We build conveyors and mixers, and need a driven sprocket for their roller chain reductions. It goes on the slow shaft by a taper bush that we already stock.

1. Quantity: 1,000 a year, called off in lots. It is one size among many that we buy.
2. Chain: single-strand No. 60 to ASME B29.1, with 19.05 mm pitch, 11.91 mm rollers and 12.57 mm between the inner plates.
3. Ratio: 3:1 from our 15-tooth driving sprocket.
4. Bush: size 2012, 31.75 mm long. Its seat is 69.85 mm across at the large end, with an 8 degree included taper. Two 7/16-14 x 7/8 in set screws, 170 degrees apart on a 66.7 mm circle, are tightened to 31.6 N m. The bush's threaded release hole lies on the same circle, 95 degrees from each screw.
5. Access: the bush goes in, and comes out, from the side away from the bearing.
6. Load: 700 N m in either direction, with a margin of at least 1.5 against yield, even if one tooth takes the whole pull.
7. Chain line: no more than 8 mm from the sprocket's bearing-side face, to spare the shaft.
8. Running: 20 to 200 rpm with an oiled chain. The sprocket should outlast two chains.
9. Truth: runout at the tooth roots within 0.4 mm, radially and sideways.
10. Mass: 6.5 kg at most, as one fitter holds it in place while tightening.
11. Environment: indoors under a guard, after up to six months in a dry store.
12. Cost: aim for 50 US dollars ex works, without bush or screws.

# The design

## What the chain and the ratio fix

Three times 15 teeth is 45. At 19.05 mm pitch the rollers lie on a circle of 19.05 / sin 4° = 273.1 mm. The standard tooth form then gives an outside diameter of 284 mm.

The brief asks for 700 N m. The keyed 2012 bush is rated at 808 N m, and the wheel should not be the weaker of the two, so I size for 808. The cases are:

- **Chain pull:** 808 / 0.1365 = 5.9 kN, either way, all on one tooth.
- **Bush:** it wedges the hub open whenever the screws are tight, even at rest.
- **Joint between rim and hub:** the full torque, plus a chain pull that travels round the joint as the wheel turns.

## A thin rim on a long bush

The chain wants a tooth under 12.57 mm wide, while the bush wants 31.75 mm of hub. The choice is how to get both without paying for the steel between them.

| Option | For | Against |
| --- | --- | --- |
| Cut from one solid disc | No joint | About 16 kg of steel bought for a 5.5 kg wheel, most of it turned to chips |
| Forged blank | Little waste, no joint | Dies for one size at 1,000 a year |
| Plate bolted to a flanged hub | No welding heat | A flange, a ring of bolts and drilling, with bolts that can loosen |
| Plate welded to a turned hub | Plain stock, no dies | Heat can dish the plate, so the finishing cuts must follow the weld |

The cost aim settles it: a welded plate and hub.

The plate goes at the very end of the hub. That puts the chain line 11.66 / 2 = 5.8 mm from the bearing-side face, inside the 8 mm allowed. A plate at mid-hub would put it at 15.9 mm. The hub projects 20.1 mm on the other side, and the cone's large end is there, where the fitter can reach the screws.

The web stays solid. The wheel's volume is about 0.70 litre, which is 5.5 kg in steel, so windows would add cutting time to meet a limit that is already met.

## Teeth that guide the chain and carry it alone

The tooth is 11.66 mm wide and leaves 0.9 mm in all between the inner link plates. A straight bevel on each side, 8 mm down and 2.4 mm across, narrows the rim to 6.9 mm. A link can arrive 2.8 mm off line and still find the tooth.

The seat radius is 6.02 mm for a roller of 5.955 mm radius. Both flanks are alike, because the drive reverses. The tips end in lands about 1.1 mm wide.

With the whole 5.9 kN on one tooth at the pitch circle, the worst section lies 3.5 mm lower, where the tooth is 8.8 mm thick. Bending there is 6 × 5,917 × 3.5 / (11.66 × 8.8²) = 138 MPa. Structural steel S355 yields at 355 MPa, so the margin is 2.6 with a new chain. A worn chain rides higher, where the tooth is thinner, and the margin there must be worked out at the chain's wear limit before release.

With a new chain, strength doesn't call for hardening; wear may. A hardened tooth needs a medium-carbon plate, preheat before welding and a temper after it. At 45 teeth each tooth meets the chain a third as often as on the driver. I keep the teeth soft to hold the cost, but the wear risk stays open: if they don't outlast two chains on test, the plate must change to hardened medium-carbon steel.

## A hub that the bush tries to burst

The hub is 101.6 mm across. Its thinnest wall in the boss is 11.7 mm, outside the release hole. I estimate 25 MPa on the cone, still to be tested. That gives 25 × 34.9 / 11.7 = 75 MPa of mean hoop stress. The half holes raise it at their roots, so the hub's margin isn't shown until that peak is worked out.

Friction on the cone, less the area of the holes, should carry about 25 MPa × 5,600 mm² × 0.12 × 33.8 mm = 570 N m. The screws key the rest. If friction failed altogether, each screw would take 808 / (2 × 0.03335) = 12.1 kN over a core 8.9 mm wide and 22.2 mm long, or 61 MPa in shear.

The two screw holes are tapped right through. The release hole is smooth and blind, 19 mm deep plus a 118 degree drill point. A screw turned in the bush's thread lands on that floor and pushes the bush out.

## Joining without a bead in the way

The hub has a 95 mm spigot, pressed into the plate with 0.08 mm of interference against a square shoulder. The press centres the plate, but can't be trusted with the torque. Even over the plate's full bore, about 40 MPa of fit pressure at a friction of 0.12 holds only some 800 N m, which is short of 1.5 × 700.

So a ring weld carries the load. It fills a groove on the back, 5 mm deep, with one 45 degree bevel, all on the hub. Torque puts 808 / 0.0475 = 17 kN on π × 95 × 5 = 1,490 mm², or 11 MPa. The travelling chain pull adds about 8 MPa. At the back face the groove stops 3.6 mm short of the screw holes; one 9 mm deep would break into them.

A fillet at the hub's foot would also hold, but the back has to be faced after welding anyway, and that cut takes the bead flush.

On the front, a pad 0.3 mm high and 113 mm across is left round the hub. The facing tool stops at its edge and never touches the 1.5 mm blend at the hub's foot.

## Materials and processes

| Piece | Material | Process | What it asks of the shape |
| --- | --- | --- | --- |
| Toothed plate | Structural steel S355 | Ring laser-cut from 15 mm plate, bore turned; faces and teeth cut after welding | Stock on both faces to take out dish; straight bore; seats that an end mill under 12 mm can enter |
| Hub | Structural steel S355 | Turned from hollow bar; holes and cone finished after welding | Square shoulder, chamfered rim and mouth |
| Joint | Steel welding wire | MIG on a turntable | Groove open to the torch |

S355 welds without preheat at these thicknesses. Black oxide and oil finish the wheel, as they add no thickness that matters on the cone. Nothing is bought in for the sprocket itself; the bush, screws and key are the user's.

## Everything that must run true is cut last

1. Press the plate blank on the hub, down to the shoulder.
2. Weld all round and cool in still air.
3. Face the back and the bead flush.
4. Drill the three holes whole, in solid metal, and tap the two for the screws. A drill would wander in a half hole.
5. Face the front and bore the cone in one chucking. The cone opens the holes into half holes.
6. Mill the teeth, centred from the finished cone. A roller-chain hob would cut the same form if volume grew.
7. Brush the edges, gauge the runout, blacken and oil.

## Check against the brief

| Need | Verdict |
| --- | --- |
| 1,000 a year, in lots | Met: plain stock, no dies |
| No. 60 chain | Met: 11.66 mm tooth in a 12.57 mm gap, 6.02 mm seat |
| 3:1 ratio | Met: 45 teeth |
| 2012 bush and access | Met: cone, threads and release hole as given, all open to the outer side |
| 700 N m, margin 1.5 | Met at 808 N m for the tooth with a new chain, at 2.6, and for the weld, at more. Not yet shown for a worn chain or at the hub's half holes. Grip on the cone to be tested |
| Chain line within 8 mm | Met: 5.8 mm |
| 20 to 200 rpm, outlasting two chains | To be tested |
| Runout within 0.4 mm | To be tested on the first lot |
| 6.5 kg | Met: 5.5 kg |
| Six months in store | To be tested |
| 50 dollars | Not costed; served by the welded build, soft teeth and solid web |

These weak spots remain, and the first two are still to be settled:

- Soft S355 teeth wear sooner than medium-carbon ones, and far sooner than hardened ones.
- Weld distortion is not yet measured. The facing stock must cover it, and in front that is only the pad's 0.3 mm. If trial welds dish more, the pad must be made higher.
- The finish leaves oil on the cone. It must be wiped dry before fitting, because oil lets the same screw torque press harder on the hub.
- The holes suit bushes with screws 170 degrees apart. A bush with screws at 180 degrees will not fit.

design.py (build123d, millimetres) builds the pieces and their assembly, and ends with product, the parts list, where each made piece names the folder of its shop programs. Its other words: bodies: what moves as one, the first standing still; joins: how the copies of a body hold; order: each copy with the way it comes from, and how far; show: about six seconds of the product at work; stands: false if it is held, hung or bolted down; mounted: what a wall, door or bench holds; spins: how it spins; part_of: the larger machine; yearly: how many are made in a year; spec: the ratings, loads, sizes and flows of such a product.

FILE: design.py
"""Taper-bore sprocket for No. 60 roller chain: a toothed plate, pressed and welded on a hub for a 2012 bush."""
from math import acos, atan2, cos, degrees, radians, sin, tan

from build123d import *


# Plate, for ASME B29.1 No. 60 chain
TEETH = 45
PITCH = 19.05
ROLLER_D = 11.91
TIP_D = 284
PLATE_T = 11.66  # standard tooth width
BEVEL_L = 8  # side bevel, down the tooth
BEVEL_T = 2.4  # side bevel, across the tooth, alike on the back
PAD_D = 113  # seat for the hub, left standing when the welded plate is faced
PAD_H = 0.3
PAD_Z = PLATE_T + PAD_H
TOOTH_ANGLE = 360 / TEETH
PITCH_R = PITCH / 2 / sin(radians(TOOTH_ANGLE / 2))

# ASME B29.1 tooth form: seating curve, working curve, a short straight, topping curve
SEAT_R = (1.005 * ROLLER_D + 0.076) / 2
SEAT_SWEEP = 55 - 60 / TEETH
WORK_R = SEAT_R + 0.8 * ROLLER_D
WORK_SWEEP = 18 - 56 / TEETH
TOP_SPAN = 1.4 * ROLLER_D  # from the roller to the topping curve's centre, along the chord

# Hub
HUB_D = 101.6
HUB_L = 31.75
FOOT_R = 1.5  # blend into the plate
FOOT_LAND = 0.3  # in place of a feather edge
FOOT_D = HUB_D + 2 * FOOT_R
CHAMFER = 0.6

# Seat for a 2012 taper bush
CONE_D = 69.85
CONE_ANGLE = 4
HOLE_CIRCLE = 66.7
SCREW_D = 11.11  # 7/16-14 UNC
SCREW_PITCH = 1.814
SCREW_ANGLE = 95  # each side of the jacking hole, for a bush whose screws stand 170 degrees apart
JACK_D = 11.5
JACK_DEPTH = 19
DRILL_POINT = 118  # floor of the jacking hole

# Joint between plate and hub
SPIGOT_D = 95
PRESS = 0.08  # interference on the diameter
WELD_DEPTH = 5  # single-bevel groove on the back, for a MIG ring weld
WELD_ANGLE = 45  # on the hub
WELD_W = WELD_DEPTH * tan(radians(WELD_ANGLE))

JACK_POSE = 77
TORQUE = 808  # N m, the rating of the keyed bush


def polar(radius, angle):
    return Vector(radius * cos(radians(angle)), radius * sin(radians(angle)))


# Centres of one flank's curves, for the gap on +x, and the directions in which the first two end
SEAT_END = 180 - SEAT_SWEEP
WORK_END = SEAT_END - WORK_SWEEP
SEAT_C = polar(PITCH_R, 0)
WORK_C = SEAT_C - polar(WORK_R - SEAT_R, SEAT_END)
TOP_C = SEAT_C + polar(TOP_SPAN, 90 + TOOTH_ANGLE / 2)
TOP_R = (TOP_C - WORK_C).dot(polar(1, WORK_END)) - WORK_R

JACK_AT = polar(HOLE_CIRCLE / 2, 0)
SCREWS_AT = [polar(HOLE_CIRCLE / 2, side * SCREW_ANGLE) for side in (1, -1)]


def flank(offset=0):
    """The ends of a flank's curves from root to tip, at an offset from the metal."""
    tip_r, top_r, reach = TIP_D / 2 + offset, TOP_R + offset, TOP_C.length
    tip_angle = atan2(TOP_C.Y, TOP_C.X) - acos((tip_r**2 + reach**2 - top_r**2) / (2 * tip_r * reach))
    return (SEAT_C + polar(SEAT_R - offset, 180),
            SEAT_C + polar(SEAT_R - offset, SEAT_END),
            WORK_C + polar(WORK_R - offset, WORK_END),
            TOP_C - polar(top_r, WORK_END),
            polar(tip_r, degrees(tip_angle)))


def cone_r(z):
    """The radius of the taper bore at z from the back."""
    return CONE_D / 2 - (HUB_L - z) * tan(radians(CONE_ANGLE))


def make_plate():
    root, seat_end, work_end, top_start, tip = flank()
    with BuildSketch() as gap:
        with BuildLine():
            RadiusArc(root, seat_end, SEAT_R)
            RadiusArc(seat_end, work_end, WORK_R)
            Line(work_end, top_start)
            RadiusArc(top_start, tip, -TOP_R)
            Line(tip, (PITCH_R + PITCH, 0))
            mirror(about=Plane.XZ)
        make_face()
    with BuildPart() as plate:
        with BuildSketch(Plane.XZ):  # ring with side bevels and pad
            Polygon((SPIGOT_D / 2, 0), (TIP_D / 2 - BEVEL_L, 0), (TIP_D / 2, BEVEL_T),
                    (TIP_D / 2, PLATE_T - BEVEL_T), (TIP_D / 2 - BEVEL_L, PLATE_T),
                    (PAD_D / 2, PLATE_T), (PAD_D / 2 - PAD_H, PAD_Z), (SPIGOT_D / 2, PAD_Z), align=None)
        revolve(axis=Axis.Z)
        front = plate.edges().filter_by(GeomType.CIRCLE).group_by(Axis.Z)[-1]
        chamfer(front.sort_by(SortBy.RADIUS)[0], CHAMFER)  # clears the corner of the hub's shoulder
        with BuildSketch():  # tooth gaps
            with PolarLocations(0, TEETH):
                add(gap.sketch)
        extrude(amount=PLATE_T, mode=Mode.SUBTRACT)
    return plate.part


def make_hub():
    spigot_r, foot_z = (SPIGOT_D + PRESS) / 2, PAD_Z + FOOT_LAND
    with BuildPart() as hub:
        with BuildSketch(Plane.XZ):  # boss, cone, spigot with weld bevel, shoulder and foot
            with BuildLine():
                wall = Polyline((HUB_D / 2, foot_z + FOOT_R), (HUB_D / 2, HUB_L),
                                (cone_r(HUB_L), HUB_L), (cone_r(0), 0),
                                (spigot_r - WELD_W, 0), (spigot_r, WELD_DEPTH), (spigot_r, PAD_Z),
                                (FOOT_D / 2, PAD_Z), (FOOT_D / 2, foot_z))
                RadiusArc(wall @ 1, wall @ 0, FOOT_R)
            make_face()
        revolve(axis=Axis.Z)
        back, *_, front = hub.edges().filter_by(GeomType.CIRCLE).group_by(Axis.Z)
        chamfer([*front, back.sort_by(SortBy.RADIUS)[0]], CHAMFER)  # rim and mouth
        with Locations(Plane.XY.offset(HUB_L)):
            with Locations(*SCREWS_AT):  # tapped half holes, where the screws draw the bush in
                Hole(SCREW_D / 2)
            with Locations(JACK_AT):  # smooth half hole, whose floor takes the jacking screw
                Hole(JACK_D / 2, JACK_DEPTH)
                with Locations((0, 0, -JACK_DEPTH)):
                    Cone(0, JACK_D / 2, JACK_D / 2 / tan(radians(DRILL_POINT / 2)),
                         align=(Align.CENTER, Align.CENTER, Align.MAX), mode=Mode.SUBTRACT)
    return hub.part


AXIS_Z = flank()[-1].X

if __name__ == "__main__":
    upright = Location((0, 0, AXIS_Z), (90, 0, 0))
    assembly = Compound(children=[
        upright * Rot(Z=JACK_POSE) * make_hub(),  # Hub-1
        upright * Rot(Z=-90) * make_plate(),  # Toothed plate-1
    ])

product = {
    "name": "Taper-bore roller chain sprocket, No. 60, 45 teeth",
    "yearly": 1000,
    "part_of": "roller chain drive",
    "stands": False,
    "mounted": ["Hub-1"],  # wedged on the machine's shaft by a bush and two screws that are sold apart
    "pieces": {
        "Hub": {"folder": "hub", "material": "structural steel S355", "finish": "blackened steel",
                # half threads: the bush's smooth half holes close them
                "threads": [{"male": False, "d": SCREW_D, "pitch": SCREW_PITCH,
                             "from": [at.X, at.Y, HUB_L], "to": [at.X, at.Y, 0]} for at in SCREWS_AT]},
        # so large a wheel runs with soft teeth, and takes a steel that welds without preheat
        "Toothed plate": {"folder": "plate", "material": "structural steel S355", "finish": "blackened steel"},
    },
    "bodies": {"sprocket": ["Hub-1", "Toothed plate-1"]},
    # the press fit centres and the weld carries; its groove is filled and faced flush, but drawn empty
    "joins": [["Toothed plate-1", "Hub-1", "press"], ["Toothed plate-1", "Hub-1", "weld"]],
    "spins": {"axis": [0, 1, 0], "at": [0, 0, AXIS_Z]},  # it turns either way with the machine's shaft, driven by the chain
    # both are joined as blanks; faces, holes, cone and teeth are cut after welding
    "order": [{"put": ["Hub-1"]}, {"put": ["Toothed plate-1"], "from": [0, 1, 0], "travel": 2 * PLATE_T}],
    "show": [{"move": {"spin": 360}, "seconds": 6, "steady": True}],
    "spec": {
        "size": [TIP_D, HUB_L, TIP_D],
        "grams": 5500,
        "mates": [["Hub-1", "taper hub 2012"], ["Toothed plate-1", "sprocket 60"]],
        "loads": [{"on": "Toothed plate-1", "newtons": round(1000 * TORQUE / PITCH_R),  # the chain's pull, which several teeth share, on one
                   "way": [1, 0, 0], "at": [0, -PLATE_T / 2, AXIS_Z + PITCH_R]}],
    },
}
